**Background**

A schools' league races small camera drones in sports halls and classrooms. Beginners fly them by the live picture from the craft. The league owns the fleet, runs it every week and pays for every crash. It wants a palm-sized indoor racing quadcopter of the 65 mm class that pupils can keep flying themselves.

**Goals**

- Lift at least 1.4 times the flying weight, so that a beginner can recover from a dive.
- Fly a 2.5 minute heat on one battery.
- Send live video at 5.8 GHz with no more than 25 mW.
- Touch a flat wall with a guard before a blade.
- Let pupils change batteries, motors, propellers and broken structural parts at the venue without tools.

**Constraints**

- Motor diagonal 65 mm, fixed by the class. Outline at most 95 x 95 mm, antennas included.
- At most 22 g without battery.
- Battery: the league's own single-cell lithium polymer sticks, 3.7 V, 250 mAh, 11.5 x 6 x 50 mm, 6 g, with a two-pole 2.0 mm plug. They are charged off the craft.
- A landing on any one corner at ten times the flying weight must break nothing, and the battery must stay in at ten times its own weight.
- Indoor use at 10 to 35 °C. Structural parts must keep their fit beside warm motors.
- 200 craft a year, at a works cost of about €90 each without battery.
- The maker is a small model and electronics firm. It has a laser cutter, a small mill and lathe, filament and resin printers, and a bench for placing and reflowing boards. It buys mouldings, turned parts, sheet work, bare boards and catalogue components from outside.

**Design reasoning**

## What 28 grams has to do

I reckon with the full 22 g dry. With the 6 g cell the craft flies at 28 g, so the brief asks for 1.4 x 28 = 39 g of lift, or 9.8 g per rotor.

The landing case is 10 x 0.028 kg x 9.81 = 2.7 N, upward on one motor. The cell pulls with 0.6 N at ten times its weight.

## Choosing the layout

| Question | Chosen | Alternative | Why the alternative loses |
|---|---|---|---|
| Motors | Brushed 6 x 15 mm, direct drive | Brushed 7 x 20 mm | 1.8 times the volume. At equal density four weigh 13 g instead of 7.3 g, and the craft reaches 28 g dry |
| Motor type | Brushed, one transistor each | Brushless | Four three-phase drivers on the board work against the €90 aim |
| Propeller | 31 mm | 40 mm | At equal lift torque grows with diameter: 0.4 x 40 / 31 = 0.52 mN m, above the motor's 0.4 mN m rating |
| Airframe | Three snap-together prints | Injection moulding | A €4,000 tool over 200 craft adds €20 to each in the first year |
| Cradle | Separate print | One piece with the frame | It hangs 7.2 mm below the frame's flat underside, which could then not lie on the print bed |
| Board | Turned 45 degrees | Square to the craft | Its posts would stand 14.5 mm from the motor axes, inside the 15.5 mm blade radius |

The motors stand on a 46 mm square, which gives the 65 mm diagonal. The board's 25.5 mm post pattern, turned, puts one post midway along each side, clear of the propellers.

## Lift from four small motors

| Each of the four rotors | Needed | Available |
|---|---|---|
| Torque at 40,000 rpm | 0.4 mN m | 0.4 rated, 0.7 peak |
| Shaft power | 0.0004 x 4,190 rad/s = 1.7 W | From 3 W electrical input |
| Lift | 9.8 g | about 10 g, estimated |

Full throttle uses the whole continuous torque rating, so only the peak is in reserve. There is no reducer: the propeller presses onto the 0.8 mm shaft, which runs in the motor's two bronze bushes. Diagonal pairs turn alike, and speed differences steer the craft.

## A frame that is spring, guard and skeleton

Eight thin struts form a four-pointed star. Each is 4.6 mm high, 1.3 to 1.4 mm wide and leans 30 degrees to follow the swirl under its propeller.

A corner landing puts about 1.37 N on each of two struts, 23.5 mm from the post: 32 N mm. Taken as a leaning blade 1.17 x 5.3 mm that is free to bend sideways, the strut sees 5 + 13 = about 18 MPa. PETG carries some 45 MPa.

The motor sits in an open C with a 1.2 mm wall, a 5.9 mm bore and a 2 mm gap. It grips the 6 mm can without screw or glue. A small lip over the can's nose takes thrust and landing loads. Only friction resists a push from above.

The guards are 0.8 mm thick at the throat and flare at the top. The blade tips clear them by about 1.5 mm. They stand 9.8 mm high outboard and step down to 4.6 mm inboard, where no wall can reach.

## Four posts hold the stack

Each post carries the cradle (front and rear posts only), the flight board and the camera mount, in that order. The post is 3.1 mm thick with 0.3 mm catches. The board presses on its inboard side and the mount's eye hooks its outboard side, so one post locks both. The coned head makes the post give way to the board, and the mount stretch over the post. I estimate 1 to 2 N per post, to be tested.

## Holding the cell without a strap

The cradle leaves 5.5 mm between its floor and the frame's struts for a 6 mm cell. Its rails give the missing 0.5 mm and clamp with about 3.4 N, an estimate to be tested. At friction 0.3 on two faces the cell slides at 3.4 x 0.3 x 2 = 2 N. That is light enough for a pupil's hand and over three times the 0.6 N load. Ramps of 35 degrees on the floor bars and on the front post's foot lead the cell in.

## Camera

I buy a camera with its 25 mW transmitter and antenna as one unit. It looks 15 degrees up, so the picture is level when the craft leans 15 degrees forward. The barrel snaps between two sprung cheeks. The sensor board's foot stands in slots that fix the angle.

## Power and leads

The flight board carries receiver, gyro, processor, step-up converter and four motor transistors. Full throttle draws about 3.8 A. A stalled motor draws 3.4 A, its transistor is rated at 5.7 A, and a 6.3 A fuse protects the supply. The fuse doesn't open for one stalled motor, which then takes 3.7 x 3.4 = 12.6 W against its rated 3 W. A cut-off for this must be added before release.

Motor leads are 0.65 mm twisted pairs on keyed plugs under the board. The battery lead is 1.4 mm wire. The camera's 1 mm pair is soldered to the board. There is no switch: pulling the battery plug is the hard stop.

## Materials and processes at 200 a year

| Piece | Material | Process | What the process asks |
|---|---|---|---|
| Main frame | PETG | Filament print, underside down | Struts bend along their layers; slopes need no support |
| Battery holder | PETG | Filament print, roof down | Floor bars bridge 11.8 mm between the walls |
| Camera mount | PETG | Filament print, eyes down | Low support under the arch |
| Flight board | FR4, 0.8 mm | Bought four-layer board, placed and reflowed here | Corner notches with round bottoms, which a cutter can rout |
| Motors, propellers, camera, connectors | Various | Bought | Catalogue sizes |

PETG should keep the collars, loops and cheeks sprung beside warm motors.

## Building and repairing it

1. Solder the connectors, battery lead, control antenna and camera pair to the board, crop the socket tails to 0.5 mm, and test it.
2. Lay the cradle over the front and rear posts and snap the board in.
3. Hook on the camera mount, one eye after the other, and press in the camera.
4. Push the motors up to their lips and plug in their leads.
5. Press on the propellers, backing each motor from below.

To change a motor, pull its propeller and plug, then push the can down and out. A broken print comes free by reversing the snaps.

## Check against the brief

| Target | Verdict |
|---|---|
| 65 mm class | Met: 65 mm |
| Outline 95 x 95 mm | Met: 83 mm wide, about 85 mm long with the video antenna |
| 22 g dry | To be weighed, and at risk. The bought pieces take 12 g, the prints 6.4 g and the bare flight board 1.1 g, which leaves 2.5 g for the board's chips, the leads and the finger protection |
| Lift 1.4 times weight | 4 x 10 / 28 = 1.4 on estimate, with next to nothing in hand; to be tested |
| 2.5 minute heat | 80% of 0.25 Ah at 3.8 A lasts 3.2 minutes; to be tested |
| Video, 5.8 GHz, 25 mW | Not shown: the unit's nominal 25 mW equals the limit. Its output has to be measured, and a weaker unit chosen if it is above |
| Wall meets guard first | Met at a touch: the rim reaches 18.4 mm from the motor axis, the blade tips 15.5 mm. Whether the thin guards stay off the blades in a crash is to be tested. The low inboard sides still let a finger reach the blades |
| Corner landing | About 18 MPa in the struts; to be tested |
| Battery stays in | 2 N against 0.6 N on estimate; to be tested |
| Changes without tools | To be tested: batteries, motors, propellers and prints are all held by snaps, presses and plugs, but the hand forces are unproven |
| Fit beside warm motors, 10 to 35 °C | To be tested |
| 200 a year | Not shown. No piece needs a mould of its own, but the hours for 200 x 3 = 600 prints and 200 assemblies have to be worked out |
| €90 | Not costed. Brushed motors, untooled prints, the one-piece camera unit and the lack of screws serve it |

I accept these trade-offs:

- A hard hit on a hub can push a motor down. It is pushed back by hand.
- The cradle has no end stop, so a severe crash can shift the cell.
- Pressing a camera button tilts the camera slightly until it springs back.
- Changing the camera or the flight board needs a soldering iron.
- The antenna stands about 2.4 mm behind the guards and can touch a wall first.

The flight firmware still has to be built for this board and run before any craft is handed over.

## Bare blades and a full weight budget

A pupil who pulls the battery plug as a hard stop reaches between the rear guards, just where their sides are low. This need is missed: before release the guards must keep a pupil's finger off the blades, yet let a propeller be changed by hand. The shape of that protection, its weight and the lift it costs have to be worked out, and the 1.4 has to be measured with it on. The model doesn't have it yet.

The weight budget sets the guards' walls. At 1.3 mm thick the guards would hold about half of the printed plastic, and the prints would weigh 8.1 g. With the bought pieces and the bare board that makes 21.2 g, and the 0.8 g left is too little for chips, leads and finger protection. At 0.8 mm, two lines of a 0.4 mm nozzle, the guards save 1.7 g and leave 2.5 g. They also bend about four times as easily, so whether they survive a crash and stay off the blades has to be tested.

design.py (build123d, millimetres) builds the pieces and their assembly, and ends with product, the parts list, where each made piece names the folder of its shop programs. Its other words: bodies: what moves as one, the first standing still; joins: how the copies of a body hold; joints: a tree, each at 0 in the pose drawn; cables: drawn only; order: each copy with the way it comes from, and how far; show: about six seconds of the product at work; carries: the load of its use; yearly: how many are made in a year; spec: the ratings, loads, sizes and flows of such a product; drives: what moves each axis; tools: tool points with their payload; balances: it walks, flies, swims or balances. Part 1 of 2:

FILE: design.py
"""Indoor FPV racing micro quadcopter: a screwless printed airframe round a 1S brushed flight board.

The lens looks along -y, the craft's left is +x, and it stands on its four motor ends.
"""
from math import atan2, cos, degrees, pi, radians, sin, sqrt, tan

from build123d import *

ON_BASE = (Align.CENTER, Align.CENTER, Align.MIN)
HANGING = (Align.CENTER, Align.CENTER, Align.MAX)

# Layout
MOTOR_XY = 23  # 46 mm square, 65 mm diagonal
BOARD_PATTERN = 25.5  # standard whoop board pattern, turned 45 degrees
POST_AT = BOARD_PATTERN / sqrt(2)
FOOT_H = 2

# Motor: coreless 6 x 15 with a 0.8 shaft; z = 0 is the can's front face
CAN_D, CAN_L, CAN_NOSE_R = 6, 15, 0.6
CRIMPS, CRIMP_W, CRIMP_H, CRIMP_DEPTH = 3, 0.8, 0.5, 0.1  # the dents in the can's rim that hold the rear cap
SHAFT_D, SHAFT_OUT = 0.8, 4.5
CAN_WALL, CAN_FRONT = 0.25, 0.5
TUBE_D, TUBE_TOP, TUBE_END = 2, 0.3, -11.2
BUSH_D, BUSH_L, BUSH_PLAY = 1.5, 1.5, 0.03
MAGNET_D, MAGNET_L = 4.1, 9.5
COIL_D, COIL_BORE, COIL_TOP = 5.2, 4.4, -1
ROTOR_HUB_TOP, ROTOR_HUB_T = -11.4, 0.9
COMMUTATOR_D, COMMUTATOR_CORE_D, COMMUTATOR_L, SEGMENTS, SLIT, RISER_T = 1.5, 1.2, 1.6, 5, 0.1, 0.15
CAP_T, BRUSH_T, BRUSH_H, BRUSH_L, BRUSH_Z = 0.8, 0.1, 0.5, 2.4, -13.2
BRUSH_POST_X, TAG_W, TAG_T = 1.4, 0.5, 0.3
BRUSH_Y = (COMMUTATOR_D + BRUSH_T) / 2
LEAD_Z = -CAN_L - 0.7
MOTOR_WIRE = 0.65

# Main frame; z = 0 is its underside
COLLAR_D, COLLAR_H, COLLAR_GAP, COLLAR_TIP_R, COLLAR_BLEND = 8.3, 6.2, 2, 0.7, 0.8
COLLAR_BORE = CAN_D - 0.1  # a sprung C on the standard 6 mm can; it prints 0.1 to 0.2 smaller
LIP_W, LIP_ABOVE = 0.15, 0.2  # the lip that stops the can's nose, and how far it stands above the can's face
LEAD_IN = 0.3
STRUT_H, STRUT_W_FOOT, STRUT_W_TOP = 4.6, 1.4, 1.3
STRUT_LEAN = 30  # each strut leans into the swirl of its propeller
RING_INSIDE = [(16.5, 0), (16.5, 5.6), (17.7, 9.8)]  # radius, height: a duct with a bell mouth
RING_OUTSIDE = [(17.3, 0), (17.3, 5.6), (18.4, 9.5)]  # a wall of two 0.4 print lines, to save weight
RING_H = RING_INSIDE[-1][1]
RAMP_FROM, RAMP_TO, RAMP_STEPS = -3.5, 10.5, 13  # along the outboard diagonal, from the motor's axis
JUNCTION_R = 0.8
SEAT_D, HEAD_D, HEAD_H = 4.4, 3.7, 1
HEAD_FLAT_D, HEAD_RIM_H = 2.7, 0.3  # the cone between rim and flat leads the board and the mount's eyes on
CATCH, SNAP_PLAY = 0.3, 0.2  # the square ledges over the board and over the eye, and the play under them
BARB_W = 2.2  # the inboard side of each head reaches down to the board
POST_D = HEAD_D - 2 * CATCH
KEEL_D, KEEL_Y, KEEL_RAMP_H, KEEL_RAMP = 3, -16.6, 1.4, 35  # the front post's foot, sloped to lead the cell's nose under the struts

# Battery holder; z = 0 is its face on the board. It takes a standard 1S stick cell, 11.5 x 6 x 50, pushed in from the rear.
# The rails are a spring of 7 N/mm that clamps the cell with 3.4 N between the floor and the front and rear struts.
CELL_W, CELL_T = 11.5, 6
CELL_GRIP, CELL_PLAY = 0.5, 0.3  # what the rails give, and the room between the walls
HOLDER_T, RAIL_W = 0.8, 1.3
HOLDER_EYE_D, HOLDER_EYE_OUT = HEAD_D + 0.3, 0.35  # each eye leaves its post 0.5 to spring outward
RAIL_TAPER_FROM, FRONT_RAIL_H, FRONT_RAIL_KNEE = 17.6, 4.2, 10
REAR_RAIL_H = 2.2
CRADLE_W, CRADLE_FRONT, CRADLE_REAR, CRADLE_CORNER_R = 15, -5.3, 4.8, 0.5
CRADLE_WALL = (CRADLE_W - CELL_W - CELL_PLAY) / 2
FLOOR_T, FLOOR_BAR_W, FLOOR_BARS = 1.7, 2.3, 3
FLOOR_RAMP_H, FLOOR_RAMP, MOUTH_DROP, MOUTH_CHAMFER = 0.9, 35, 0.2, 0.6  # a lead-in on each floor bar and wall; the rear bar lies lower
ROOF_BAR_W, ROOF_BAR_PITCH, ROOF_BARS, ROOF_BLEND = 1.3, 3.5, 3, 0.5
ROOF_REAR, ROOF_REAR_BAR_W = 2.8, 0.9  # the roof ends short of the board's USB bridge by the eyes' play
CRADLE_H = HOLDER_T + STRUT_H + CELL_T - CELL_GRIP + FLOOR_T

# Flight board; its own x runs along the front left edge
BOARD_W, BOARD_T, BOARD_TURN = 26.5, 0.8, 45
EAR_W, EAR_OUT, EAR_RAMP = 3.7, 0.7, 1
NOTCH_D = HEAD_D + 0.3  # wider than a head, so that each post springs out by its catch only
NOTCH_AT = POST_AT + (NOTCH_D - POST_D) / 2

# Camera mount; z = 0 is its face on the board
MOUNT_T, MOUNT_BAR, MOUNT_RISE, MOUNT_BLEND = 1, 1.2, 2, 0.4
EYE_D = HEAD_D + 0.3  # each eye rides down the cone of its head, and snaps in under its outboard edge
EYE_AT = POST_AT - (EYE_D - POST_D) / 2
ARCH_FROM, ARCH_TO = 11.5, 16.5  # beyond the arch the bars lie flat on the board's ears
MOUNT_HALF_W, MOUNT_SIDE_FRONT, MOUNT_SIDE_REAR = 7.4, -3.9, 2.5  # middles of its bars
MOUNT_FRONT, MOUNT_FRONT_HALF_W, MOUNT_REAR, MOUNT_REAR_HALF_W = -8.1, 4.1, 7.4, 3.2
CHEEK_T, CHEEK_HALF_W, CHEEK_FLAT, CHEEK_BACK = 1.3, 8.4, 4.4, -4.2
CHEEK_SHOULDER, CHEEK_TOP, CHEEK_TOP_HALF_W = 9, 13.8, 5
JAW_GAP, JAW_GRIP, CHEEK_SLIT = 5.9, 0.2, 3.6
BRIDGE_H, BRIDGE_R = 2, 1  # the bridge under the slit is the spring of the two cheeks, which open at 4 N
BUTTRESS_BACK = -5.8  # an upright back thickens the leaning wall toward the bridge
RUNNER_T, RUNNER_FRONT, RUNNER_REAR = 1.2, (6.6, -5.4), (1.2, MOUNT_REAR)  # two ribs that both camera boards stand on
RUNNER_HEEL, RUNNER_SLOPE_TO, SLOT_PLAY = 0.5, 4.5, 0.2  # a slot in each takes the sensor board's foot and sets the uptilt

# Heights
CAN_TOP_Z = FOOT_H + CAN_L
FRAME_Z = CAN_TOP_Z + LIP_ABOVE - COLLAR_H
BOARD_Z = FRAME_Z + STRUT_H + HOLDER_T
MOUNT_Z = BOARD_Z + BOARD_T
PROP_Z = FRAME_Z + COLLAR_H + 0.8

# Propeller: 31 mm, three blades; z = 0 is the hub's lower rim
PROP_D, BLADES, HUB_D, HUB_H, HUB_EDGE_R = 31, 3, 6.5, 6.2, 1.1
HUB_WALL, HUB_ROOF, HUB_BOSS_D, PROP_BORE = 0.6, 1.3, 2.8, 0.76  # 0.04 tight on the shaft
BLADE_ROWS = [  # radius, trailing edge (across, high), leading edge (across, high), thickness
    (2.2, (-1.7, 0.2), (2.0, 4.1), 0.55),
    (4.5, (-1.7, 0.3), (2.6, 4.1), 0.55),
    (7, (-1.65, 0.55), (3.1, 3.8), 0.5),
    (11, (-1.55, 1), (2.5, 3.1), 0.45),
    (15.6, (-1.5, 1.5), (1.7, 2.4), 0.4)]
BLADE_CAMBER, BLADE_TIP_R = 0.06, 0.6

# Camera unit; its z is the lens axis, its y is up, and z = 0 lies between the mount's cheeks
CAMERA_Y, CAMERA_Z, UPTILT = -5.6, 28.5, 15
BARREL_D, BARREL_END, THREAD_PITCH = 6.5, -3, 0.35
LENS_RING_D, LENS_RING_BACK, LENS_FRONT, LENS_STEP_D, LENS_STEP_BACK = 10, 2.1, 4.7, 7.4, 1.4
GLASS_D, GLASS_T, GLASS_RISE, PUPIL_D = 8, 0.8, 0.6, 3.8
NECK_D, NECK_FRONT, LENS_BASE_W, LENS_BASE_FRONT = 7.6, -0.8, 8.2, -2.4
CAMERA_W, SENSOR_BOARD_TOP, SENSOR_BOARD_FOOT, SENSOR_BOARD_FRONT, SENSOR_BOARD_T = 14, 6.3, -5.5, -3.9, 0.8
HEADER_L, HEADER_W, HEADER_PITCH, HEADER_WAYS, HEADER_Y = 2.8, 2, 2, 3, -0.6
VTX_TOP, VTX_FOOT, VTX_T, TAB_W, TAB_TOP = 6.6, -4.4, 1, 5.5, 11
SENSOR_BOARD_BACK = SENSOR_BOARD_FRONT - SENSOR_BOARD_T
VTX_FRONT = SENSOR_BOARD_BACK - HEADER_L
VTX_BACK = VTX_FRONT - VTX_T
BUTTON_X, BUTTON_W, BUTTON_H, BUTTON_T, KEY_W, KEY_T, KEY_OUT = 4.5, 4.6, 2.2, 1.7, 2, 0.9, 1.2
COAX_X, COAX_Y, COAX_PLUG_D, COAX_PLUG_H, COAX_TAIL, COAX_D = -3.6, 9.2, 2.4, 2, 3.2, 1.15
SUPPLY_PADS = [(-3.4, -1.6), (-1.8, -1.6)]  # plus and minus on the transmitter's back
ANTENNA_ROOT, ANTENNA_TIP = Vector(0.4, 18.6, 22.1), Vector(7.8, 43.2, 20.2)
ANTENNA_D, ANTENNA_FAT_D, ANTENNA_FAT_L, SHRINK_T = 3.3, 4.1, 9, 0.4

# Connectors; z = 0 is the face on the board
SOCKET_L, SOCKET_W, SOCKET_H, SOCKET_PITCH, SOCKET_PIN_Y = 4.25, 3.2, 4.2, 1.25, 0.45  # Molex PicoBlade 53047-0210
SOCKET_WALL, SOCKET_FLOOR, SOCKET_PIN_D, SOCKET_HOLE = 0.45, 1, 0.4, 0.5
PIN_PROUD, FILLET_D = 0.5, 0.8  # the sockets' tails are cropped to this height above the board after soldering
PLUG_FLANGE, CONTACT_D, CONTACT_L = 0.9, 0.8, 2.4
USB_W, USB_T, USB_SHELL, USB_H, USB_Y = 6.9, 1.85, 0.3, 5, 11.4  # standard USB micro-B mouth; it ends 0.4 above the cell
USB_PITCH, USB_ROWS, USB_PIN_HOLE, USB_LEG_X, USB_LEG_SLOT = 0.65, (0.22, -0.78), 0.44, 3.575, (1.35, 0.35)
PH_W, PH_T, PH_L, PH_PITCH, PH_WALL, PH_FLOOR, PH_PIN = 5.9, 4.5, 6, 2, 0.55, 1.6, 0.5  # JST PH 2.0, as on 1S stick cells
PH_BACK, PH_MOUTH_WAY, PH_ROW_WAY = Vector(1.6, 36.1, 11.2), Vector(-4.5, -3.5, 2.8), Vector(0, 0.6, 0.8)
BATTERY_WIRE, SLEEVE_D, CAMERA_WIRE, AERIAL_WIRE = 1.4, 1.9, 1, 0.45
SOLDER_D, SOLDER_H, SMALL_SOLDER_D = 1.7, 0.7, 1.1

# Places on the board, in the craft's x and y
SOCKET_X, SOCKET_Y = 11.9, 3.4
BATTERY_PADS, BATTERY_HOLE = [(6.75, 10.2), (7.5, 8.1)], 1  # plus, minus
CAMERA_PADS = [(5.35, 12.05), (5.2, 8.7)]  # 5 V and ground: pads of their own beside the battery's joints
AERIAL_PAD, AERIAL_HOLE = (5.7, -11.2), 0.5
SMALL_PADS = [*CAMERA_PADS, AERIAL_PAD]

# The rotors: side in x, side in y, sense from above (1 anticlockwise), first blade's angle, way the leads leave
ROTORS = {
    "front left": (1, -1, -1, 95, 135),
    "front right": (-1, -1, 1, 3, 25),
    "rear right": (-1, 1, -1, 64, -45),
    "rear left": (1, 1, 1, 9, -140)}


# ---------------------------------------------------------------- printed airframe

def strut_section(height, width, side):
    """Plan of a rear or a side strut at one height, from its post to the rear left motor."""
    lean = (height - STRUT_H / 2) * tan(radians(STRUT_LEAN)) * (-1 if side else 1)
    corners = [(0, POST_AT + lean - width / 2), (MOTOR_XY, MOTOR_XY + lean - width / 2),
               (MOTOR_XY, MOTOR_XY + lean + width / 2), (0, POST_AT + lean + width / 2)]
    return [(y, x) for x, y in reversed(corners)] if side else corners


def guard_ring():
    """The rear left guard: a flared duct, stepped down toward the middle and open between its two struts."""
    diagonal = Plane((MOTOR_XY, MOTOR_XY, 0), x_dir=(1, 1, 0), z_dir=(1, -1, 0))
    run, rise = (RAMP_TO - RAMP_FROM) / (RAMP_STEPS - 1), (RING_H - STRUT_H) / RAMP_STEPS
    stairs = [(RAMP_FROM + k * run, STRUT_H + (k + up) * rise) for k in range(RAMP_STEPS) for up in (0, 1)]
    with BuildPart() as ring:
        with BuildSketch(diagonal):
            with BuildLine():
                for foot, throat, rim in (RING_INSIDE, RING_OUTSIDE):
                    wall = Line(foot, throat)
                    TangentArc(throat, rim, tangent=wall % 1)
                Line(RING_INSIDE[0], RING_OUTSIDE[0])
                Polyline(RING_INSIDE[-1], (RING_OUTSIDE[-1][0], RING_H), RING_OUTSIDE[-1])
            make_face()
        revolve(axis=Axis(diagonal.origin, (0, 0, 1)))
        with BuildSketch(diagonal):
            Polygon(*reversed(stairs), (-PROP_D, STRUT_H), (-PROP_D, RING_H + 1), (RAMP_TO, RING_H + 1), align=None)
        extrude(amount=PROP_D, both=True, mode=Mode.SUBTRACT)
        for height in (-1, STRUT_H + 1):
            lean = (height - STRUT_H / 2) * tan(radians(STRUT_LEAN))
            with BuildSketch(Plane.XY.offset(height)):
                Polygon((0, 0), (POST_AT - lean, 0), (MOTOR_XY - lean, MOTOR_XY - 1), (MOTOR_XY - 1, MOTOR_XY + lean),
                        (0, POST_AT + lean), align=None)
        loft(ruled=True, mode=Mode.SUBTRACT)
    return ring.part


def snap_post(side):
    """A post on +y. It grows out of the leaning struts; its shoulder carries the board, its barb and head hold board and mount down."""
    foot = POST_AT + STRUT_H / 2 * tan(radians(STRUT_LEAN)) * (1 if side else -1)
    shoulder = STRUT_H + HOLDER_T
    barb = shoulder + BOARD_T + SNAP_PLAY
    neck = barb + MOUNT_T
    with BuildPart() as post:
        with Locations((0, POST_AT, barb)):
            Cylinder(HEAD_D / 2, MOUNT_T, align=ON_BASE)
            Box(BARB_W, HEAD_D, MOUNT_T, align=(Align.CENTER, Align.MAX, Align.MIN), mode=Mode.INTERSECT)
        with Locations((0, POST_AT, shoulder)):
            Cylinder(POST_D / 2, neck - shoulder, align=ON_BASE)
        with BuildSketch(Plane.YZ.shift_origin((0, POST_AT, neck))):
            Polygon((0, 0), (HEAD_D / 2, 0), (HEAD_D / 2, HEAD_RIM_H), (HEAD_FLAT_D / 2, HEAD_H), (0, HEAD_H), align=None)
        revolve(axis=Axis((0, POST_AT, 0), (0, 0, 1)))
        with Locations((0, POST_AT, STRUT_H)):
            Cylinder((SEAT_D if side else HEAD_D) / 2, HOLDER_T, align=ON_BASE)
        for y, height, d in ((foot, 0, STRUT_W_FOOT + 0.3), (POST_AT, STRUT_H, SEAT_D)):
            with BuildSketch(Plane.XY.offset(height)):
                with Locations((0, y)):
                    Circle(d / 2)
        loft(ruled=True)
    return post.part


def make_main_frame():
    ring, end_post, side_post = guard_ring(), snap_post(False), snap_post(True)
    diagonal = Plane((MOTOR_XY, MOTOR_XY, 0), x_dir=(1, 1, 0), z_dir=(1, -1, 0))
    bore = COLLAR_BORE / 2
    seat = COLLAR_H - LIP_ABOVE - CAN_NOSE_R * (2 - sqrt(2)) + CAN_D / 2 - bore  # the can's rounded nose stops on a 45 degree slope
    with BuildPart() as frame:
        for side in (False, True):
            for height, width in ((0, STRUT_W_FOOT), (STRUT_H, STRUT_W_TOP)):
                with BuildSketch(Plane.XY.offset(height)):
                    Polygon(*strut_section(height, width, side), align=None)
            loft(ruled=True)
        add(ring)
        creases = [e for e in frame.edges() if abs(e.bounding_box().size.Z - STRUT_H) < 0.1
                   and 2 < min(e.center().X, e.center().Y) < MOTOR_XY / 2]
        fillet(creases, JUNCTION_R)
        with BuildSketch(Plane(diagonal.origin, x_dir=diagonal.x_dir, z_dir=(0, 0, 1))) as collar:
            Circle(COLLAR_D / 2)
            Rectangle(COLLAR_D, COLLAR_GAP, align=(Align.MIN, Align.CENTER), mode=Mode.SUBTRACT)
            fillet(collar.vertices().group_by(Axis.X)[-1], COLLAR_TIP_R)
        extrude(amount=STRUT_H)
        roots = [e for e in frame.edges() if abs(e.bounding_box().size.Z - STRUT_H) < 0.1 and e.center().X + e.center().Y < 2 * MOTOR_XY
                 and bore + 1 < (e.center() - diagonal.origin).length < COLLAR_D]
        fillet(roots, COLLAR_BLEND)
        extrude(Pos(0, 0, STRUT_H) * collar.sketch, amount=COLLAR_H - STRUT_H)
        with BuildSketch(diagonal):
            Polygon((0, 0), (bore + LEAD_IN, 0), (bore, LEAD_IN), (bore, seat), (bore - LIP_W, seat + LIP_W), (bore - LIP_W, COLLAR_H),
                    (0, COLLAR_H), align=None)
        revolve(axis=Axis(diagonal.origin, (0, 0, 1)), mode=Mode.SUBTRACT)
        mirror(about=Plane.YZ)
        mirror(about=Plane.XZ)
        with PolarLocations(0, 2):
            add(end_post)
        with PolarLocations(0, 2, start_angle=90):
            add(side_post)
        with Locations((0, KEEL_Y)):
            Cylinder(KEEL_D / 2, STRUT_H, align=ON_BASE)
        with BuildSketch(Plane.YZ):
            nose = KEEL_Y + KEEL_D / 2
            Polygon((nose - KEEL_RAMP_H / tan(radians(KEEL_RAMP)), 0), (nose, 0), (nose, KEEL_RAMP_H), align=None)
        extrude(amount=CELL_W / 2, both=True, mode=Mode.SUBTRACT)
    return frame.part


def loop(post, left, right, bar, eye_d):
    """Two bars that run from the points left and right and close in an eye round a post."""
    post, left, right = Vector(post), Vector(left), Vector(right)
    with BuildSketch() as sketch:
        for grow, radius, mode in ((bar / 2, eye_d / 2 + bar, Mode.ADD), (-bar / 2, eye_d / 2, Mode.SUBTRACT)):
            across = (right - left).normalized() * grow
            ends, touches = (left - across, right + across), []
            for end, turn in zip(ends, (-1, 1)):
                away = end - post
                swing = degrees(atan2(sqrt(away.length ** 2 - radius ** 2), radius))
                touches.append(post + away.normalized().rotate(Axis.Z, turn * swing) * radius)
            with BuildLine():
                Polyline(touches[0], *ends, touches[1])
                ThreePointArc(touches[1], post + post.normalized() * radius, touches[0])
            make_face(mode=mode)
    return sketch.sketch


def make_battery_holder():
    rail, length = (CRADLE_W - RAIL_W) / 2, CRADLE_REAR - CRADLE_FRONT
    roof_length, roof_middle = ROOF_REAR - CRADLE_FRONT, (ROOF_REAR + CRADLE_FRONT) / 2
    eye, end, inside = POST_AT + HOLDER_EYE_OUT, POST_AT + 2 * HEAD_D, CRADLE_W / 2 - CRADLE_WALL
    loops = [loop((0, eye), (-rail, CRADLE_REAR), (rail, CRADLE_REAR), RAIL_W, HOLDER_EYE_D),
             loop((0, -eye), (rail, CRADLE_FRONT), (-rail, CRADLE_FRONT), RAIL_W, HOLDER_EYE_D)]
    with BuildPart() as holder:
        with BuildSketch():
            add(loops)
        extrude(amount=-FRONT_RAIL_H)
        with BuildSketch(Plane.YZ):
            Polygon((-end, 0), (-end, -HOLDER_T), (-RAIL_TAPER_FROM, -HOLDER_T), (-FRONT_RAIL_KNEE, -FRONT_RAIL_H), (CRADLE_FRONT, -FRONT_RAIL_H),
                    (CRADLE_REAR, -REAR_RAIL_H), (RAIL_TAPER_FROM, -HOLDER_T), (end, -HOLDER_T), (end, 0), align=None)
        extrude(amount=CRADLE_W, both=True, mode=Mode.INTERSECT)
        with BuildSketch() as roof:
            with Locations((0, roof_middle + (ROOF_BAR_W - ROOF_REAR_BAR_W) / 2)):
                Rectangle(2 * inside, roof_length - ROOF_BAR_W - ROOF_REAR_BAR_W)
                with GridLocations(ROOF_BAR_PITCH, 0, ROOF_BARS, 1):
                    Rectangle(ROOF_BAR_W, roof_length, mode=Mode.SUBTRACT)
            fillet(roof.vertices(), ROOF_BLEND)
            windows = roof.sketch
            with Locations((0, roof_middle)):
                Rectangle(CRADLE_W, roof_length)
            add(windows, mode=Mode.SUBTRACT)
        extrude(amount=-HOLDER_T)
        with BuildSketch():
            Polygon((inside, CRADLE_FRONT), (CRADLE_W / 2, CRADLE_FRONT), (CRADLE_W / 2, CRADLE_REAR),
                    (inside + MOUTH_CHAMFER / 2, CRADLE_REAR), (inside, CRADLE_REAR - MOUTH_CHAMFER), align=None)
            mirror(about=Plane.YZ)
        extrude(amount=-CRADLE_H)
        with BuildSketch(Plane.YZ.shift_origin((0, 0, -CRADLE_H))):
            for k in range(FLOOR_BARS):
                rear, top = CRADLE_REAR - k * (length - FLOOR_BAR_W) / (FLOOR_BARS - 1), FLOOR_T - (0 if k else MOUTH_DROP)
                Polygon((rear - FLOOR_BAR_W, 0), (rear, 0), (rear, top - FLOOR_RAMP_H), (rear - FLOOR_RAMP_H / tan(radians(FLOOR_RAMP)), top),
                        (rear - FLOOR_BAR_W, top), align=None)
        extrude(amount=CRADLE_W / 2, both=True)
        corners = [e for e in holder.edges().filter_by(Axis.Z) if e.length > CELL_T and abs(e.center().X) > CRADLE_W / 2 - 0.1]
        fillet(corners, CRADLE_CORNER_R)
    return holder.part


def camera_plane(origin_z):
    """The camera's own frame, with heights counted from origin_z."""
    return Plane((0, CAMERA_Y, CAMERA_Z - origin_z), x_dir=(1, 0, 0), z_dir=(0, -cos(radians(UPTILT)), sin(radians(UPTILT))))


def cheeks():
    """The two walls that clamp the lens barrel: square to the lens in the middle, folded back at both sides."""
    lens = camera_plane(MOUNT_Z)
    with BuildPart() as wall:
        for height in (MOUNT_RISE, CHEEK_TOP):
            y = CAMERA_Y + (height - lens.origin.Z) * tan(radians(UPTILT))
            half = [(CHEEK_FLAT + 0.3, y - CHEEK_T / 2), (CHEEK_HALF_W, CHEEK_BACK - CHEEK_T / 2),
                    (CHEEK_HALF_W - 0.3, CHEEK_BACK + CHEEK_T / 2 + 0.2), (CHEEK_FLAT - 0.3, y + CHEEK_T / 2)]
            with BuildSketch(Plane.XY.offset(height)) as plan:
                Polygon(*half, *[(-x, y) for x, y in reversed(half)], align=None)
                fillet([v for v in plan.vertices() if abs(v.X) < CHEEK_FLAT + 1], 4)
                fillet([v for v in plan.vertices() if abs(v.X) > CHEEK_HALF_W - 0.31], 0.4)
        loft(ruled=True)
        with BuildSketch(Plane.YZ):
            middle = CAMERA_Y + (MOUNT_RISE - lens.origin.Z) * tan(radians(UPTILT))
            Polygon((middle, MOUNT_RISE), (BUTTRESS_BACK, MOUNT_RISE),
                    (BUTTRESS_BACK, MOUNT_RISE + (BUTTRESS_BACK - middle) / tan(radians(UPTILT))), align=None)
        extrude(amount=CHEEK_FLAT, both=True)
        with BuildSketch(Plane.XZ):
            with BuildLine():
                Polyline((CHEEK_HALF_W + 0.1, CHEEK_SHOULDER), (CHEEK_HALF_W + 1, CHEEK_SHOULDER), (CHEEK_HALF_W + 1, CHEEK_TOP + 0.1),
                         (CHEEK_TOP_HALF_W, CHEEK_TOP + 0.1))
                TangentArc((CHEEK_HALF_W + 0.1, CHEEK_SHOULDER), (CHEEK_TOP_HALF_W, CHEEK_TOP + 0.1), tangent=(0, 1))
            make_face()
            mirror(about=Plane.YZ)
        extrude(amount=CAMERA_W, mode=Mode.SUBTRACT)
        with BuildSketch(lens):
            Circle((BARREL_D - JAW_GRIP) / 2)
            Polygon((-JAW_GAP / 2, 0), (JAW_GAP / 2, 0), (JAW_GAP / 2, 1.9), (JAW_GAP / 2 + 1, 3.6),
                    (-JAW_GAP / 2 - 1, 3.6), (-JAW_GAP / 2, 1.9), align=None)
        extrude(amount=2 * CHEEK_T, both=True, mode=Mode.SUBTRACT)
        with BuildSketch(Plane.XZ):
            with Locations((0, MOUNT_RISE + BRIDGE_H)):
                RectangleRounded(CHEEK_SLIT, CHEEK_TOP, BRIDGE_R, align=(Align.CENTER, Align.MIN))
        extrude(amount=CAMERA_W, mode=Mode.SUBTRACT)
    return wall.part


def runners():
    """Two ribs from the cheeks to the rear bar. The sensor board stands in their slots, the transmitter on their backs."""
    lens = camera_plane(MOUNT_Z)
    side = lambda y, z: tuple(lens.from_local_coords((0, y, z)))[1:]
    front, back = SENSOR_BOARD_FRONT + SLOT_PLAY / 2, SENSOR_BOARD_BACK - SLOT_PLAY / 2
    with BuildPart() as ribs:
        with BuildSketch(Plane.YZ):
            Polygon((CAMERA_Y - 1, MOUNT_RISE), (MOUNT_REAR, MOUNT_RISE), (MOUNT_REAR, MOUNT_RISE + MOUNT_T), (RUNNER_SLOPE_TO, MOUNT_RISE + MOUNT_T),
                    side(VTX_FOOT, VTX_BACK - RUNNER_HEEL), side(VTX_FOOT, back - LEAD_IN), side(VTX_FOOT - LEAD_IN, back),
                    side(SENSOR_BOARD_FOOT, back), side(SENSOR_BOARD_FOOT, front),
                    side(VTX_FOOT - LEAD_IN, front), side(VTX_FOOT, front + LEAD_IN), side(VTX_FOOT, 0), align=None)
        extrude(amount=CAMERA_W, both=True)
        with BuildSketch():
            Polygon(*[(x + way * RUNNER_T / 2, y) for (x, y), way in
                      ((RUNNER_FRONT, -1), (RUNNER_FRONT, 1), (RUNNER_REAR, 1), (RUNNER_REAR, -1))], align=None)
            mirror(about=Plane.YZ)
        extrude(amount=CHEEK_TOP, mode=Mode.INTERSECT)
    return ribs.part


def make_camera_mount():
    front, rear = (MOUNT_FRONT_HALF_W, MOUNT_FRONT), (MOUNT_REAR_HALF_W, MOUNT_REAR)
    side_front, side_rear = (MOUNT_HALF_W, MOUNT_SIDE_FRONT), (MOUNT_HALF_W, MOUNT_SIDE_REAR)
    flip = lambda p: (-p[0], p[1])
    loops = [loop((0, -EYE_AT), front, flip(front), MOUNT_BAR, EYE_D), loop((0, EYE_AT), flip(rear), rear, MOUNT_BAR, EYE_D),
             loop((EYE_AT, 0), side_rear, side_front, MOUNT_BAR, EYE_D), loop((-EYE_AT, 0), flip(side_front), flip(side_rear), MOUNT_BAR, EYE_D)]
    half = [front, side_front, side_rear, rear]
    wall, ribs = cheeks(), runners()
    with BuildPart() as mount:
        with BuildSketch(mode=Mode.PRIVATE) as middle:
            Polygon(*half, *map(flip, reversed(half)), align=None)
        with BuildSketch() as bars:
            offset(middle.sketch, MOUNT_BAR / 2, kind=Kind.INTERSECTION)
            add(loops)
            offset(middle.sketch, -MOUNT_BAR / 2, kind=Kind.INTERSECTION, mode=Mode.SUBTRACT)
            fillet([v for v in bars.vertices() if Vector(v).length < ARCH_TO - 4], MOUNT_BLEND)
        extrude(amount=MOUNT_RISE + MOUNT_T)
        with BuildSketch(Plane.XZ):  # the bars arch over the board's chips
            arch = [(0, MOUNT_RISE), (ARCH_FROM, MOUNT_RISE), (ARCH_TO, 0), (POST_AT + HEAD_D, 0)]
            Polygon(*arch, *[(r, z + MOUNT_T) for r, z in reversed(arch)], align=None)
        revolve(axis=Axis.Z, mode=Mode.INTERSECT)
        with PolarLocations(EYE_AT, 4):
            Cone(EYE_D / 2 + LEAD_IN, EYE_D / 2 - LEAD_IN, 2 * LEAD_IN, align=ON_BASE, mode=Mode.SUBTRACT)
        add([wall, ribs])
    return mount.part


# ---------------------------------------------------------------- flight board and its connectors

def on_board(x, y):
    """The craft's x and y in the board's own frame."""
    p = Vector(x, y).rotate(Axis.Z, -BOARD_TURN)
    return p.X, p.Y


def socket_place(sx, sy):
    """A motor socket hangs under a side corner, its two pins square to the board's edge; the inboard one is plus."""
    return Pos(sx * SOCKET_X, sy * SOCKET_Y, BOARD_Z) * Rot(0, 0, degrees(atan2(sy, sx)) + 180) * Rot(180, 0, 0)


USB_PLACE = Pos(0, USB_Y, BOARD_Z) * Rot(180, 0, 0)
SOCKET_PINS = [(-SOCKET_PITCH / 2, SOCKET_PIN_Y), (SOCKET_PITCH / 2, SOCKET_PIN_Y)]
USB_PINS = [((k - 2) * USB_PITCH, USB_ROWS[k % 2]) for k in range(5)]
USB_LEGS = [(-USB_LEG_X, 0), (USB_LEG_X, 0)]


def holes_under(place, pins):
    return [on_board(*tuple((place * Pos(*pin)).position)[:2]) for pin in pins]


def board_outline():
    edge, ear = BOARD_W / 2, BOARD_W / 2 + EAR_OUT
    side = [Vector(ear, -ear), Vector(ear, EAR_W - ear), Vector(edge, EAR_W + EAR_RAMP - ear), Vector(edge, ear - EAR_W - EAR_RAMP), Vector(ear, ear - EAR_W)]
    with BuildSketch() as outline:
        Polygon(*[p.rotate(Axis.Z, turn) for turn in (0, 90, 180, 270) for p in side], align=None)
        fillet(outline.vertices(), 1)
        with PolarLocations(NOTCH_AT, 4, start_angle=45):  # notches for posts on the standard 25.5 mm pattern
            Circle(NOTCH_D / 2, mode=Mode.SUBTRACT)
            Rectangle(NOTCH_D, 2 * NOTCH_D, align=(Align.MIN, Align.CENTER), mode=Mode.SUBTRACT)
    return outline.sketch


def make_flight_board():
    outline = board_outline()
    holes = [(SOCKET_HOLE, [p for sx, sy, *_ in ROTORS.values() for p in holes_under(socket_place(sx, sy), SOCKET_PINS)]),
             (USB_PIN_HOLE, holes_under(USB_PLACE, USB_PINS)),
             (BATTERY_HOLE, [on_board(*p) for p in BATTERY_PADS]), (AERIAL_HOLE, [on_board(*AERIAL_PAD)])]
    with BuildPart() as board:
        extrude(outline, amount=BOARD_T)
        for d, places in holes:
            with Locations(*places):
                Hole(d / 2)
        with BuildSketch():
            with Locations(*holes_under(USB_PLACE, USB_LEGS)):
                SlotOverall(*USB_LEG_SLOT, rotation=90 - BOARD_TURN)
        extrude(amount=BOARD_T, mode=Mode.SUBTRACT)
    return board.part


def make_motor_socket():
    with BuildPart() as socket:
        Box(SOCKET_L, SOCKET_W, SOCKET_H, align=ON_BASE)
        with Locations((0, 0, SOCKET_FLOOR)):
            Box(SOCKET_L - 2 * SOCKET_WALL, SOCKET_W - 2 * SOCKET_WALL, SOCKET_H, align=ON_BASE, mode=Mode.SUBTRACT)
        chamfer(socket.faces().sort_by(Axis.Z)[-1].inner_wires()[0].edges(), 0.15)
        with Locations((0, SOCKET_W / 2, SOCKET_H / 2)):  # keyway
            Box(SOCKET_PITCH, 2 * SOCKET_WALL + 0.2, SOCKET_H, align=ON_BASE, mode=Mode.SUBTRACT)
        with Locations(*SOCKET_PINS):
            Hole(SOCKET_PIN_D / 2)
    return socket.part


def make_socket_pin():
    with BuildPart() as pin:
        with Locations((0, 0, -BOARD_T - PIN_PROUD)):
            Cylinder(SOCKET_PIN_D / 2, BOARD_T + PIN_PROUD + SOCKET_FLOOR + CONTACT_L - 0.6, align=ON_BASE)
    return pin.part


def make_motor_plug():
    grip = 0.02  # friction lock
    with BuildPart() as plug:
        with Locations((0, 0, SOCKET_FLOOR)):
            Box(SOCKET_L - 2 * SOCKET_WALL + grip, SOCKET_W - 2 * SOCKET_WALL + grip, SOCKET_H - SOCKET_FLOOR, align=ON_BASE)
        chamfer(plug.edges().group_by(Axis.Z)[0], 0.15)
        with Locations((0, SOCKET_W / 2 - SOCKET_WALL, SOCKET_H)):  # key
            Box(SOCKET_PITCH - 0.1, 2 * SOCKET_WALL, SOCKET_H / 2 - 0.2, align=HANGING)
        with Locations((0, 0, SOCKET_H)):
            Box(SOCKET_L, SOCKET_W, PLUG_FLANGE, align=ON_BASE)
        with Locations(*SOCKET_PINS):
            Hole(CONTACT_D / 2)
    return plug.part


def make_plug_contact():
    with BuildPart() as contact:
        with Locations((0, 0, SOCKET_FLOOR)):
            Cylinder(CONTACT_D / 2, CONTACT_L, align=ON_BASE)
            Cylinder(SOCKET_PIN_D / 2, CONTACT_L - 0.5, align=ON_BASE, mode=Mode.SUBTRACT)
    return contact.part


def usb_mouth(grow):
    w, t, bevel = USB_W / 2 + grow, USB_T / 2 + grow, 0.75 + grow / 2
    with BuildSketch() as mouth:
        Polygon((-w, t), (-w, bevel - t), (bevel - w, -t), (w - bevel, -t), (w, bevel - t), (w, t), align=None)
        fillet(mouth.vertices(), 0.2 + grow / 2)
    return mouth.sketch


def make_usb_shell():
    inside, outside, flare, throat = usb_mouth(0), usb_mouth(USB_SHELL), usb_mouth(USB_SHELL + 0.25), usb_mouth(0.3)
    with BuildPart() as shell:
        extrude(outside, amount=USB_H - 0.5)
        loft([Pos(0, 0, USB_H - 0.5) * outside, Pos(0, 0, USB_H) * flare], ruled=True)
        extrude(inside, amount=USB_H, mode=Mode.SUBTRACT)
        loft([Pos(0, 0, USB_H - 0.5) * inside, Pos(0, 0, USB_H) * throat], ruled=True, mode=Mode.SUBTRACT)
        with Locations(*USB_LEGS):  # solder legs
            Box(USB_SHELL, 0.8, BOARD_T, align=HANGING)
    return shell.part


def make_usb_tongue():
    inside = usb_mouth(0)
    with BuildPart() as tongue:
        extrude(inside, amount=1.2)
        with Locations((0, 0.35, 0)):
            Box(5, 0.6, USB_H - 0.9, align=ON_BASE)
        with Locations(*USB_PINS):
            Cylinder(0.14, BOARD_T + PIN_PROUD, align=HANGING)
    return tongue.part


def make_battery_plug():
    with BuildPart() as plug:
        Box(PH_W, PH_T, PH_L, align=ON_BASE)
        with Locations((0, 0, PH_FLOOR)):
            Box(PH_W - 2 * PH_WALL, PH_T - 2 * PH_WALL, PH_L, align=ON_BASE, mode=Mode.SUBTRACT)
            with Locations((0, PH_T / 2, 0.6)):  # keyway
                Box(PH_PITCH + 0.6, 2 * PH_WALL + 0.2, PH_L, align=ON_BASE, mode=Mode.SUBTRACT)
        with Locations((0, -0.5, PH_L)):
            Box(PH_W, 1, 2.4, align=HANGING, mode=Mode.SUBTRACT)
        with GridLocations(PH_PITCH, 0, 2, 1):
            Box(PH_PIN, PH_PIN, 2 * PH_L, mode=Mode.SUBTRACT)
    return plug.part


def make_battery_pin():
    with BuildPart() as pin:
        with Locations((0, 0, -1.5)):
            Box(PH_PIN, PH_PIN, PH_L + 0.8, align=ON_BASE)
    return pin.part


def solder_bead(d):
    with BuildPart() as bead:
        with BuildSketch(Plane.XZ):
            with BuildLine():
                Polyline((0, SOLDER_H), (0, 0), (d / 2, 0))
                EllipticalCenterArc((0, 0), d / 2, SOLDER_H, start_angle=0, arc_size=90)
            make_face()
        revolve(axis=Axis.Z)
    return bead.part


def make_solder_joint():
    return solder_bead(SOLDER_D)


def make_small_solder_joint():
    return solder_bead(SMALL_SOLDER_D)


def make_solder_fillet():
    """The cone of solder round a socket's pin."""
    with BuildPart() as cone:
        Cone(FILLET_D / 2, SOCKET_PIN_D / 2 + 0.05, PIN_PROUD - 0.1, align=ON_BASE)
        Hole(SOCKET_PIN_D / 2)
    return cone.part


# ---------------------------------------------------------------- motor inside

def tube(outside, inside, top, length):
    with BuildPart() as piece:
        with BuildSketch(Plane.XY.offset(top)):
            Circle(outside / 2)
            Circle(inside / 2, mode=Mode.SUBTRACT)
        extrude(amount=-length)
    return piece.part


def make_motor_can():
    with BuildPart() as can:
        Cylinder(CAN_D / 2, CAN_L, align=HANGING)
        fillet(can.edges().group_by(Axis.Z)[-1], CAN_NOSE_R)
        with Locations((0, 0, -CAN_FRONT)):
            Cylinder(CAN_D / 2 - CAN_WALL, CAN_L, align=HANGING, mode=Mode.SUBTRACT)
        Hole(TUBE_D / 2)
        with Locations((0, 0, -CAN_L)):
            with PolarLocations(CAN_D / 2, CRIMPS, start_angle=60):
                Box(2 * CRIMP_DEPTH, CRIMP_W, CRIMP_H, align=ON_BASE, mode=Mode.SUBTRACT)
    return can.part


def make_bearing_tube():
    return tube(TUBE_D, BUSH_D, TUBE_TOP, TUBE_TOP - TUBE_END)


def make_motor_bush():
    return tube(BUSH_D, SHAFT_D + BUSH_PLAY, 0, BUSH_L)


def make_motor_magnet():
    return tube(MAGNET_D, TUBE_D, TUBE_END + MAGNET_L, MAGNET_L)


def make_cup_winding():
    return tube(COIL_D, COIL_BORE, COIL_TOP, COIL_TOP - ROTOR_HUB_TOP + ROTOR_HUB_T)


def make_motor_shaft():
    with BuildPart() as shaft:
        with Locations((0, 0, SHAFT_OUT)):
            Cylinder(SHAFT_D / 2, SHAFT_OUT + CAN_L - CAP_T, align=HANGING)
        chamfer(shaft.edges().filter_by(GeomType.CIRCLE), 0.1)
    return shaft.part


def make_commutator_hub():
    return tube(COIL_BORE, SHAFT_D, ROTOR_HUB_TOP, ROTOR_HUB_T)


def make_commutator():
    """The bars on their moulded core, and the risers that carry them out to the winding."""
    with BuildPart() as commutator:
        with Locations((0, 0, ROTOR_HUB_TOP - ROTOR_HUB_T)):
            Cylinder(COMMUTATOR_D / 2, COMMUTATOR_L, align=HANGING)
            Cylinder(COIL_D / 2 - 0.1, RISER_T, align=HANGING)
        with PolarLocations(COMMUTATOR_CORE_D / 2, SEGMENTS):
            Box(COIL_D, SLIT, CAN_L, align=(Align.MIN, Align.CENTER, Align.MAX), mode=Mode.SUBTRACT)
        Hole(SHAFT_D / 2, CAN_L)
    return commutator.part


def make_motor_brush():
    """A spring leaf on the commutator, and its solder tag through the rear cap."""
    with BuildPart() as brush:
        with Locations((BRUSH_POST_X, BRUSH_Y - 0.02, BRUSH_Z)):
            Box(BRUSH_L, BRUSH_T, BRUSH_H, align=(Align.MAX, Align.CENTER, Align.CENTER))
        with Locations((BRUSH_POST_X, BRUSH_Y, BRUSH_Z + BRUSH_H / 2)):
            Box(TAG_T, TAG_W, BRUSH_Z + BRUSH_H / 2 - LEAD_Z + MOTOR_WIRE / 2, align=HANGING)
    return brush.part


def make_rear_cap():
    tags = [(BRUSH_POST_X, BRUSH_Y, -CAN_L), (-BRUSH_POST_X, -BRUSH_Y, -CAN_L)]
    with BuildPart() as cap:
        with Locations((0, 0, -CAN_L)):
            Cylinder(CAN_D / 2 - CAN_WALL, CAP_T, align=ON_BASE)
        with Locations(*tags):
            Cylinder(0.6, CAN_L + BRUSH_Z - BRUSH_H / 2 - 0.1, align=ON_BASE)
            Box(TAG_T, TAG_W, CAN_L, align=ON_BASE, mode=Mode.SUBTRACT)
    return cap.part


def make_motor_foot():
    """The blob of potting that grips both leads and that the craft stands on."""
    with BuildPart() as foot:
        with Locations((0, 0, -CAN_L)):
            Cylinder(CAN_D / 2, FOOT_H, align=HANGING)
        fillet(foot.edges().group_by(Axis.Z)[0], 1.5)
        for x, y in ((BRUSH_POST_X, BRUSH_Y), (-BRUSH_POST_X, -BRUSH_Y)):
            with Locations((x, y, -CAN_L)):
                Box(TAG_T, TAG_W, -CAN_L - LEAD_Z + MOTOR_WIRE / 2, align=HANGING, mode=Mode.SUBTRACT)
            with BuildSketch(Plane.YZ.offset(x)):
                with Locations((y, LEAD_Z)):
                    Circle(MOTOR_WIRE / 2 + 0.05)
            extrude(amount=CAN_D, mode=Mode.SUBTRACT)
    return foot.part


# ---------------------------------------------------------------- propellers

def blade(sense):
    """One blade along +x; with sense 1 its leading edge runs anticlockwise."""
    with BuildPart() as part:
        for radius, trailing, leading, thick in BLADE_ROWS:
            tail, nose = (Vector(sense * across, high) for across, high in (trailing, leading))
            chord = nose - tail
            up = Vector(-chord.Y, chord.X).normalized() * sense
            crest = tail + chord * 0.55 + up * BLADE_CAMBER * chord.length
            with BuildSketch(Plane.YZ.offset(radius)):
                with BuildLine():
                    ThreePointArc(tail + up * 0.1, crest + up * thick / 2, nose + up * 0.15)
                    ThreePointArc(tail - up * 0.1, crest - up * thick / 2, nose - up * 0.15)
                    Line(tail + up * 0.1, tail - up * 0.1)
                    Line(nose + up * 0.15, nose - up * 0.15)
                make_face()
        loft()
        with BuildSketch() as tip:
            _, (back, _), (ahead, _), _ = BLADE_ROWS[-1]
            Polygon((0, sense * (back - 1)), (PROP_D / 2, sense * (back + 0.02)), (PROP_D / 2, sense * (ahead - 0.02)), (0, sense * (ahead + 6)), align=None)
            Circle(PROP_D / 2, mode=Mode.INTERSECT)
            fillet([v for v in tip.vertices() if v.X > PROP_D / 4], BLADE_TIP_R)
        extrude(amount=HUB_H, mode=Mode.INTERSECT)
    return part.part


def propeller(sense):
    one = blade(sense)
    with BuildPart() as prop:
        Cylinder(HUB_D / 2, HUB_H, align=ON_BASE)
        fillet(prop.edges().group_by(Axis.Z)[-1], HUB_EDGE_R)
        with PolarLocations(0, BLADES):
            add(one)
        with BuildSketch():
            Circle(HUB_D / 2 - HUB_WALL)
            Circle(HUB_BOSS_D / 2, mode=Mode.SUBTRACT)
        extrude(amount=HUB_H - HUB_ROOF, mode=Mode.SUBTRACT)
        with BuildSketch(Plane.XZ):
            depth = CAN_TOP_Z + SHAFT_OUT - PROP_Z
            Polygon((0, 0), (PROP_BORE / 2 + LEAD_IN, 0), (PROP_BORE / 2, LEAD_IN), (PROP_BORE / 2, depth), (0, depth), align=None)
            Polygon((0, HUB_H - 0.4), (0.4, HUB_H - 0.4), (0.6, HUB_H), (0, HUB_H), align=None)
        revolve(axis=Axis.Z, mode=Mode.SUBTRACT)
    return prop.part


def make_propeller_cw():
    return propeller(-1)


def make_propeller_ccw():
    return propeller(1)


# ---------------------------------------------------------------- camera with transmitter

CAMERA_PLACE = Location(camera_plane(0))
HEADER_X = (CAMERA_W - HEADER_W) / 2
HEADER_PINS = [(HEADER_X, HEADER_Y + (k - 1) * HEADER_PITCH) for k in range(HEADER_WAYS)]


def make_lens_barrel():
    r, ring = BARREL_D / 2, LENS_RING_D / 2
    with BuildPart() as barrel:
        with BuildSketch(Plane.XZ):
            Polygon((1.5, BARREL_END), (r, BARREL_END), (r, LENS_STEP_BACK), (LENS_STEP_D / 2, LENS_STEP_BACK), (LENS_STEP_D / 2, LENS_RING_BACK),
                    (ring - 0.2, LENS_RING_BACK), (ring, LENS_RING_BACK + 0.2), (ring, LENS_FRONT - 0.2), (ring - 0.2, LENS_FRONT),
                    (GLASS_D / 2, LENS_FRONT), (GLASS_D / 2, LENS_FRONT - GLASS_T), (PUPIL_D / 2, LENS_FRONT - GLASS_T),
                    (PUPIL_D / 2, 0), (1.5, 0), align=None)
            with Locations(*[(r, NECK_FRONT + (k + 1) * THREAD_PITCH) for k in range(6)]):
                Polygon((0, -0.1), (0, 0.1), (-0.15, 0), align=None, mode=Mode.SUBTRACT)
        revolve(axis=Axis.Z)
    return barrel.part


def make_front_lens():
    r, edge = GLASS_D / 2, LENS_FRONT - 0.3
    with BuildPart() as lens:
        with BuildSketch(Plane.XZ):
            with BuildLine():
                Polyline((0, edge + GLASS_RISE), (0, LENS_FRONT - GLASS_T), (r, LENS_FRONT - GLASS_T), (r, edge))
                TangentArc((0, edge + GLASS_RISE), (r, edge), tangent=(1, 0))
            make_face()
        revolve(axis=Axis.Z)
    return lens.part


def make_inner_lens():
    with BuildPart() as lens:
        Cylinder(PUPIL_D / 2, LENS_FRONT - GLASS_T - 0.2, align=ON_BASE)
        fillet(lens.edges().group_by(Axis.Z)[-1], 0.9)
    return lens.part


def make_lens_holder():
    with BuildPart() as holder:
        with BuildSketch(Plane.XY.offset(SENSOR_BOARD_FRONT)):
            RectangleRounded(LENS_BASE_W, LENS_BASE_W, 0.4)
        extrude(amount=LENS_BASE_FRONT - SENSOR_BOARD_FRONT)
        with Locations((0, 0, NECK_FRONT)):
            Cylinder(NECK_D / 2, NECK_FRONT - LENS_BASE_FRONT, align=HANGING)
            Hole(BARREL_D / 2)
    return holder.part


def make_image_sensor():
    with BuildPart() as sensor:
        with Locations((0, 0, SENSOR_BOARD_FRONT)):
            Box(4.4, 4, 0.6, align=ON_BASE)
    return sensor.part


SENSOR_CHIPS = [(-4.9, 5.0, 3.2, 1.6, 1.1), (-5.7, 1.6, 1.7, 2.9, 1), (-5.7, -2.6, 1, 1.6, 0.6)]  # x, y, wide, high, thick
SENSOR_PASSIVES = [(0.9, 4.8, 1.6, 0.8, 0.7), (0.6, 5.8, 1, 0.5, 0.4), (-1.8, 5.2, 0.5, 1, 0.4), (4.8, 3.1, 0.6, 1.4, 0.5), (6.2, 3.1, 0.8, 1.6, 0.6)]
SENSOR_HOLES = [(3.5, 5.2), (5.1, 5.2)]
VTX_CHIPS = [(-0.6, 4.2, 4, 4, 0.9), (3.4, -1.6, 3.2, 2.5, 0.8), (-5.2, 1.5, 2, 2, 0.7)]  # on its back

def make_sensor_board():
    with BuildPart() as board:
        with BuildSketch(Plane.XY.offset(SENSOR_BOARD_FRONT)):
            with Locations((0, (SENSOR_BOARD_TOP + SENSOR_BOARD_FOOT) / 2)):
                RectangleRounded(CAMERA_W, SENSOR_BOARD_TOP - SENSOR_BOARD_FOOT, 0.3)
            with Locations(*SENSOR_HOLES, *HEADER_PINS):
                Circle(0.35, mode=Mode.SUBTRACT)
        extrude(amount=-SENSOR_BOARD_T)
        for x, y, wide, high, thick in SENSOR_CHIPS + SENSOR_PASSIVES:
            with Locations((x, y, SENSOR_BOARD_FRONT)):
                Box(wide, high, thick, align=ON_BASE)
        with Locations((-1, 1.5, SENSOR_BOARD_BACK)):  # video processor
            Box(6, 6, 0.9, align=HANGING)
    return board.part


def make_transmitter_board():
    half, tab = CAMERA_W / 2, TAB_W - CAMERA_W / 2
    with BuildPart() as board:
        with BuildSketch(Plane.XY.offset(VTX_FRONT)) as outline:
            Polygon((-half, VTX_FOOT), (half, VTX_FOOT), (half, VTX_TOP), (tab, VTX_TOP), (tab, TAB_TOP), (-half, TAB_TOP), align=None)
            fillet(outline.vertices(), 0.35)
            with Locations((-4.3, 7.3), (4.6, 5.2), *HEADER_PINS):
                Circle(0.35, mode=Mode.SUBTRACT)
        extrude(amount=-VTX_T)
        for x, y, wide, high, thick in VTX_CHIPS:
            with Locations((x, y, VTX_BACK)):
                Box(wide, high, thick, align=HANGING)
        with Locations((-2.3, 5.6, VTX_FRONT)):
            Box(0.9, 1.7, 0.8, align=ON_BASE)
        with Locations((-0.6, 5, VTX_FRONT), (0.8, 5, VTX_FRONT)):
            Box(0.5, 1, 0.4, align=ON_BASE)
    return board.part


def make_header():
    with BuildPart() as header:
        with BuildSketch(Plane.XY.offset(SENSOR_BOARD_BACK)):
            with Locations(*HEADER_PINS):
                Rectangle(HEADER_W - 0.5, HEADER_PITCH)
                RectangleRounded(HEADER_W, HEADER_PITCH - 0.2, 0.2)
                Circle(0.25, mode=Mode.SUBTRACT)
        extrude(amount=-HEADER_L)
    return header.part


def make_header_pin():
    """A pin with the solder cones at its two ends."""
    with BuildPart() as pin:
        with BuildSketch(Plane.XZ):
            Polygon((0, VTX_BACK - 0.6), (0.25, VTX_BACK - 0.6), (0.65, VTX_BACK), (0.25, VTX_BACK), (0.25, SENSOR_BOARD_FRONT),
                    (0.65, SENSOR_BOARD_FRONT), (0.25, SENSOR_BOARD_FRONT + 0.6), (0, SENSOR_BOARD_FRONT + 0.6), align=None)
        revolve(axis=Axis.Z)
    return pin.part


def make_button_body():
    """A side-push switch; its origin is on its board's top edge."""
    with BuildPart() as body:
        Box(BUTTON_W, BUTTON_H, BUTTON_T, align=(Align.CENTER, Align.MAX, Align.MAX))
        with BuildSketch(Plane.XZ):
            with Locations((0, -BUTTON_T / 2)):
                with GridLocations(BUTTON_W - 1.2, 0, 2, 1):
                    Circle(0.4)
        extrude(amount=-0.25)
        with Locations((0, 0, -BUTTON_T / 2)):
            with GridLocations(BUTTON_W, 0, 2, 1):
                Box(0.5, 2 * BUTTON_H, 0.5, mode=Mode.SUBTRACT)
    return body.part


def make_button_key():
    with BuildPart() as key:
        with BuildSketch(Plane.XZ):
            with Locations((0, -BUTTON_T / 2)):
                RectangleRounded(KEY_W, KEY_T, 0.2)
        extrude(amount=-KEY_OUT)
    return key.part


def make_coax_plug():
    """The u.FL socket on the tab with the antenna's plug on it, crimp downward."""
    with BuildPart() as plug:
        with Locations((COAX_X, COAX_Y, VTX_BACK)):
            Box(3, 2.8, 0.4, align=HANGING)
            Cylinder(COAX_PLUG_D / 2, COAX_PLUG_H, align=HANGING)
        with Locations((COAX_X, COAX_Y, VTX_BACK - COAX_PLUG_H)):
            Box(1.6, COAX_TAIL, 1.4, align=(Align.CENTER, Align.MAX, Align.MIN))
    return plug.part


ANTENNA_WAY = (ANTENNA_TIP - ANTENNA_ROOT).normalized()
ANTENNA_L = round((ANTENNA_TIP - ANTENNA_ROOT).length)
ANTENNA_PLACE = Location(Plane(ANTENNA_ROOT, z_dir=ANTENNA_WAY))


def make_antenna_coax():
    start = (CAMERA_PLACE * Pos(COAX_X, COAX_Y - COAX_TAIL, VTX_BACK - COAX_PLUG_H + 0.7)).position
    down = -camera_plane(0).y_dir
    with BuildPart() as coax:
        with BuildLine():
            Spline(start, (-2.6, 7, 27.2), (-1.2, 11.5, 23.6), ANTENNA_ROOT, tangents=(down, ANTENNA_WAY))
            Line(ANTENNA_ROOT, ANTENNA_ROOT + ANTENNA_WAY * (ANTENNA_L - 1))
        with BuildSketch(Plane(start, z_dir=down)):
            Circle(COAX_D / 2)
        sweep()
    return coax.part


def make_antenna_balun():
    with BuildPart() as balun:  # the brass quarter-wave sleeve
        with Locations((0, 0, 2)):
            Cylinder(ANTENNA_FAT_D / 2 - SHRINK_T, ANTENNA_FAT_L - 2.5, align=ON_BASE)
            Cylinder(ANTENNA_FAT_D / 2 - SHRINK_T - 0.3, ANTENNA_FAT_L - 3, align=ON_BASE, mode=Mode.SUBTRACT)
        Hole(COAX_D / 2, ANTENNA_L)
    return balun.part


def make_antenna_sleeve():
    thin, fat = ANTENNA_D / 2, ANTENNA_FAT_D / 2
    skin = [(thin + 0.1, 0), (thin + 0.1, 1), (fat, 2), (fat, ANTENNA_FAT_L - 0.5), (thin, ANTENNA_FAT_L + 1), (thin, ANTENNA_L)]
    with BuildPart() as sleeve:
        with BuildSketch(Plane.XZ):
            Polygon(*skin, (0, ANTENNA_L), (0, ANTENNA_L - SHRINK_T), (thin - SHRINK_T, ANTENNA_L - SHRINK_T),
                    *[(r - SHRINK_T, z) for r, z in reversed(skin[:-1])], align=None)
        revolve(axis=Axis.Z)
        fillet(sleeve.edges().group_by(Axis.Z)[-1], 0.3)
    return sleeve.part


# ---------------------------------------------------------------- places

MOTORS = [Pos(sx * MOTOR_XY, sy * MOTOR_XY, CAN_TOP_Z) * Rot(0, 0, leads) for sx, sy, _, _, leads in ROTORS.values()]
PROPS = [(sense, Pos(sx * MOTOR_XY, sy * MOTOR_XY, PROP_Z) * Rot(0, 0, angle)) for sx, sy, sense, angle, _ in ROTORS.values()]
SOCKETS = [socket_place(*rotor[:2]) for rotor in ROTORS.values()]
PIN_TOPS = [Pos(0, 0, BOARD_T) * Pos((place * Pos(*pin)).position)
            for place, pins in [*((s, SOCKET_PINS) for s in SOCKETS), (USB_PLACE, USB_PINS)] for pin in pins]
PH_PLACE = Location(Plane(PH_BACK, x_dir=PH_ROW_WAY - PH_ROW_WAY.project_to_line(PH_MOUTH_WAY), z_dir=PH_MOUTH_WAY))
PH_PINS = [PH_PLACE * Pos(side * PH_PITCH / 2, 0) for side in (1, -1)]  # plus, minus
BUTTONS = [CAMERA_PLACE * Pos(BUTTON_X, SENSOR_BOARD_TOP, SENSOR_BOARD_BACK), CAMERA_PLACE * Pos(BUTTON_X, VTX_TOP, VTX_BACK)]

if __name__ == "__main__":
    can, bearing_tube, bush, magnet = make_motor_can(), make_bearing_tube(), make_motor_bush(), make_motor_magnet()
    shaft, winding, hub, commutator = make_motor_shaft(), make_cup_winding(), make_commutator_hub(), make_commutator()
    brush, cap, foot = make_motor_brush(), make_rear_cap(), make_motor_foot()
    cw, ccw = make_propeller_cw(), make_propeller_ccw()
    socket, pin, plug, contact = make_motor_socket(), make_socket_pin(), make_motor_plug(), make_plug_contact()
    battery_pin, solder, small_solder, pin_solder = make_battery_pin(), make_solder_joint(), make_small_solder_joint(), make_solder_fillet()
    header_pin, button, key = make_header_pin(), make_button_body(), make_button_key()
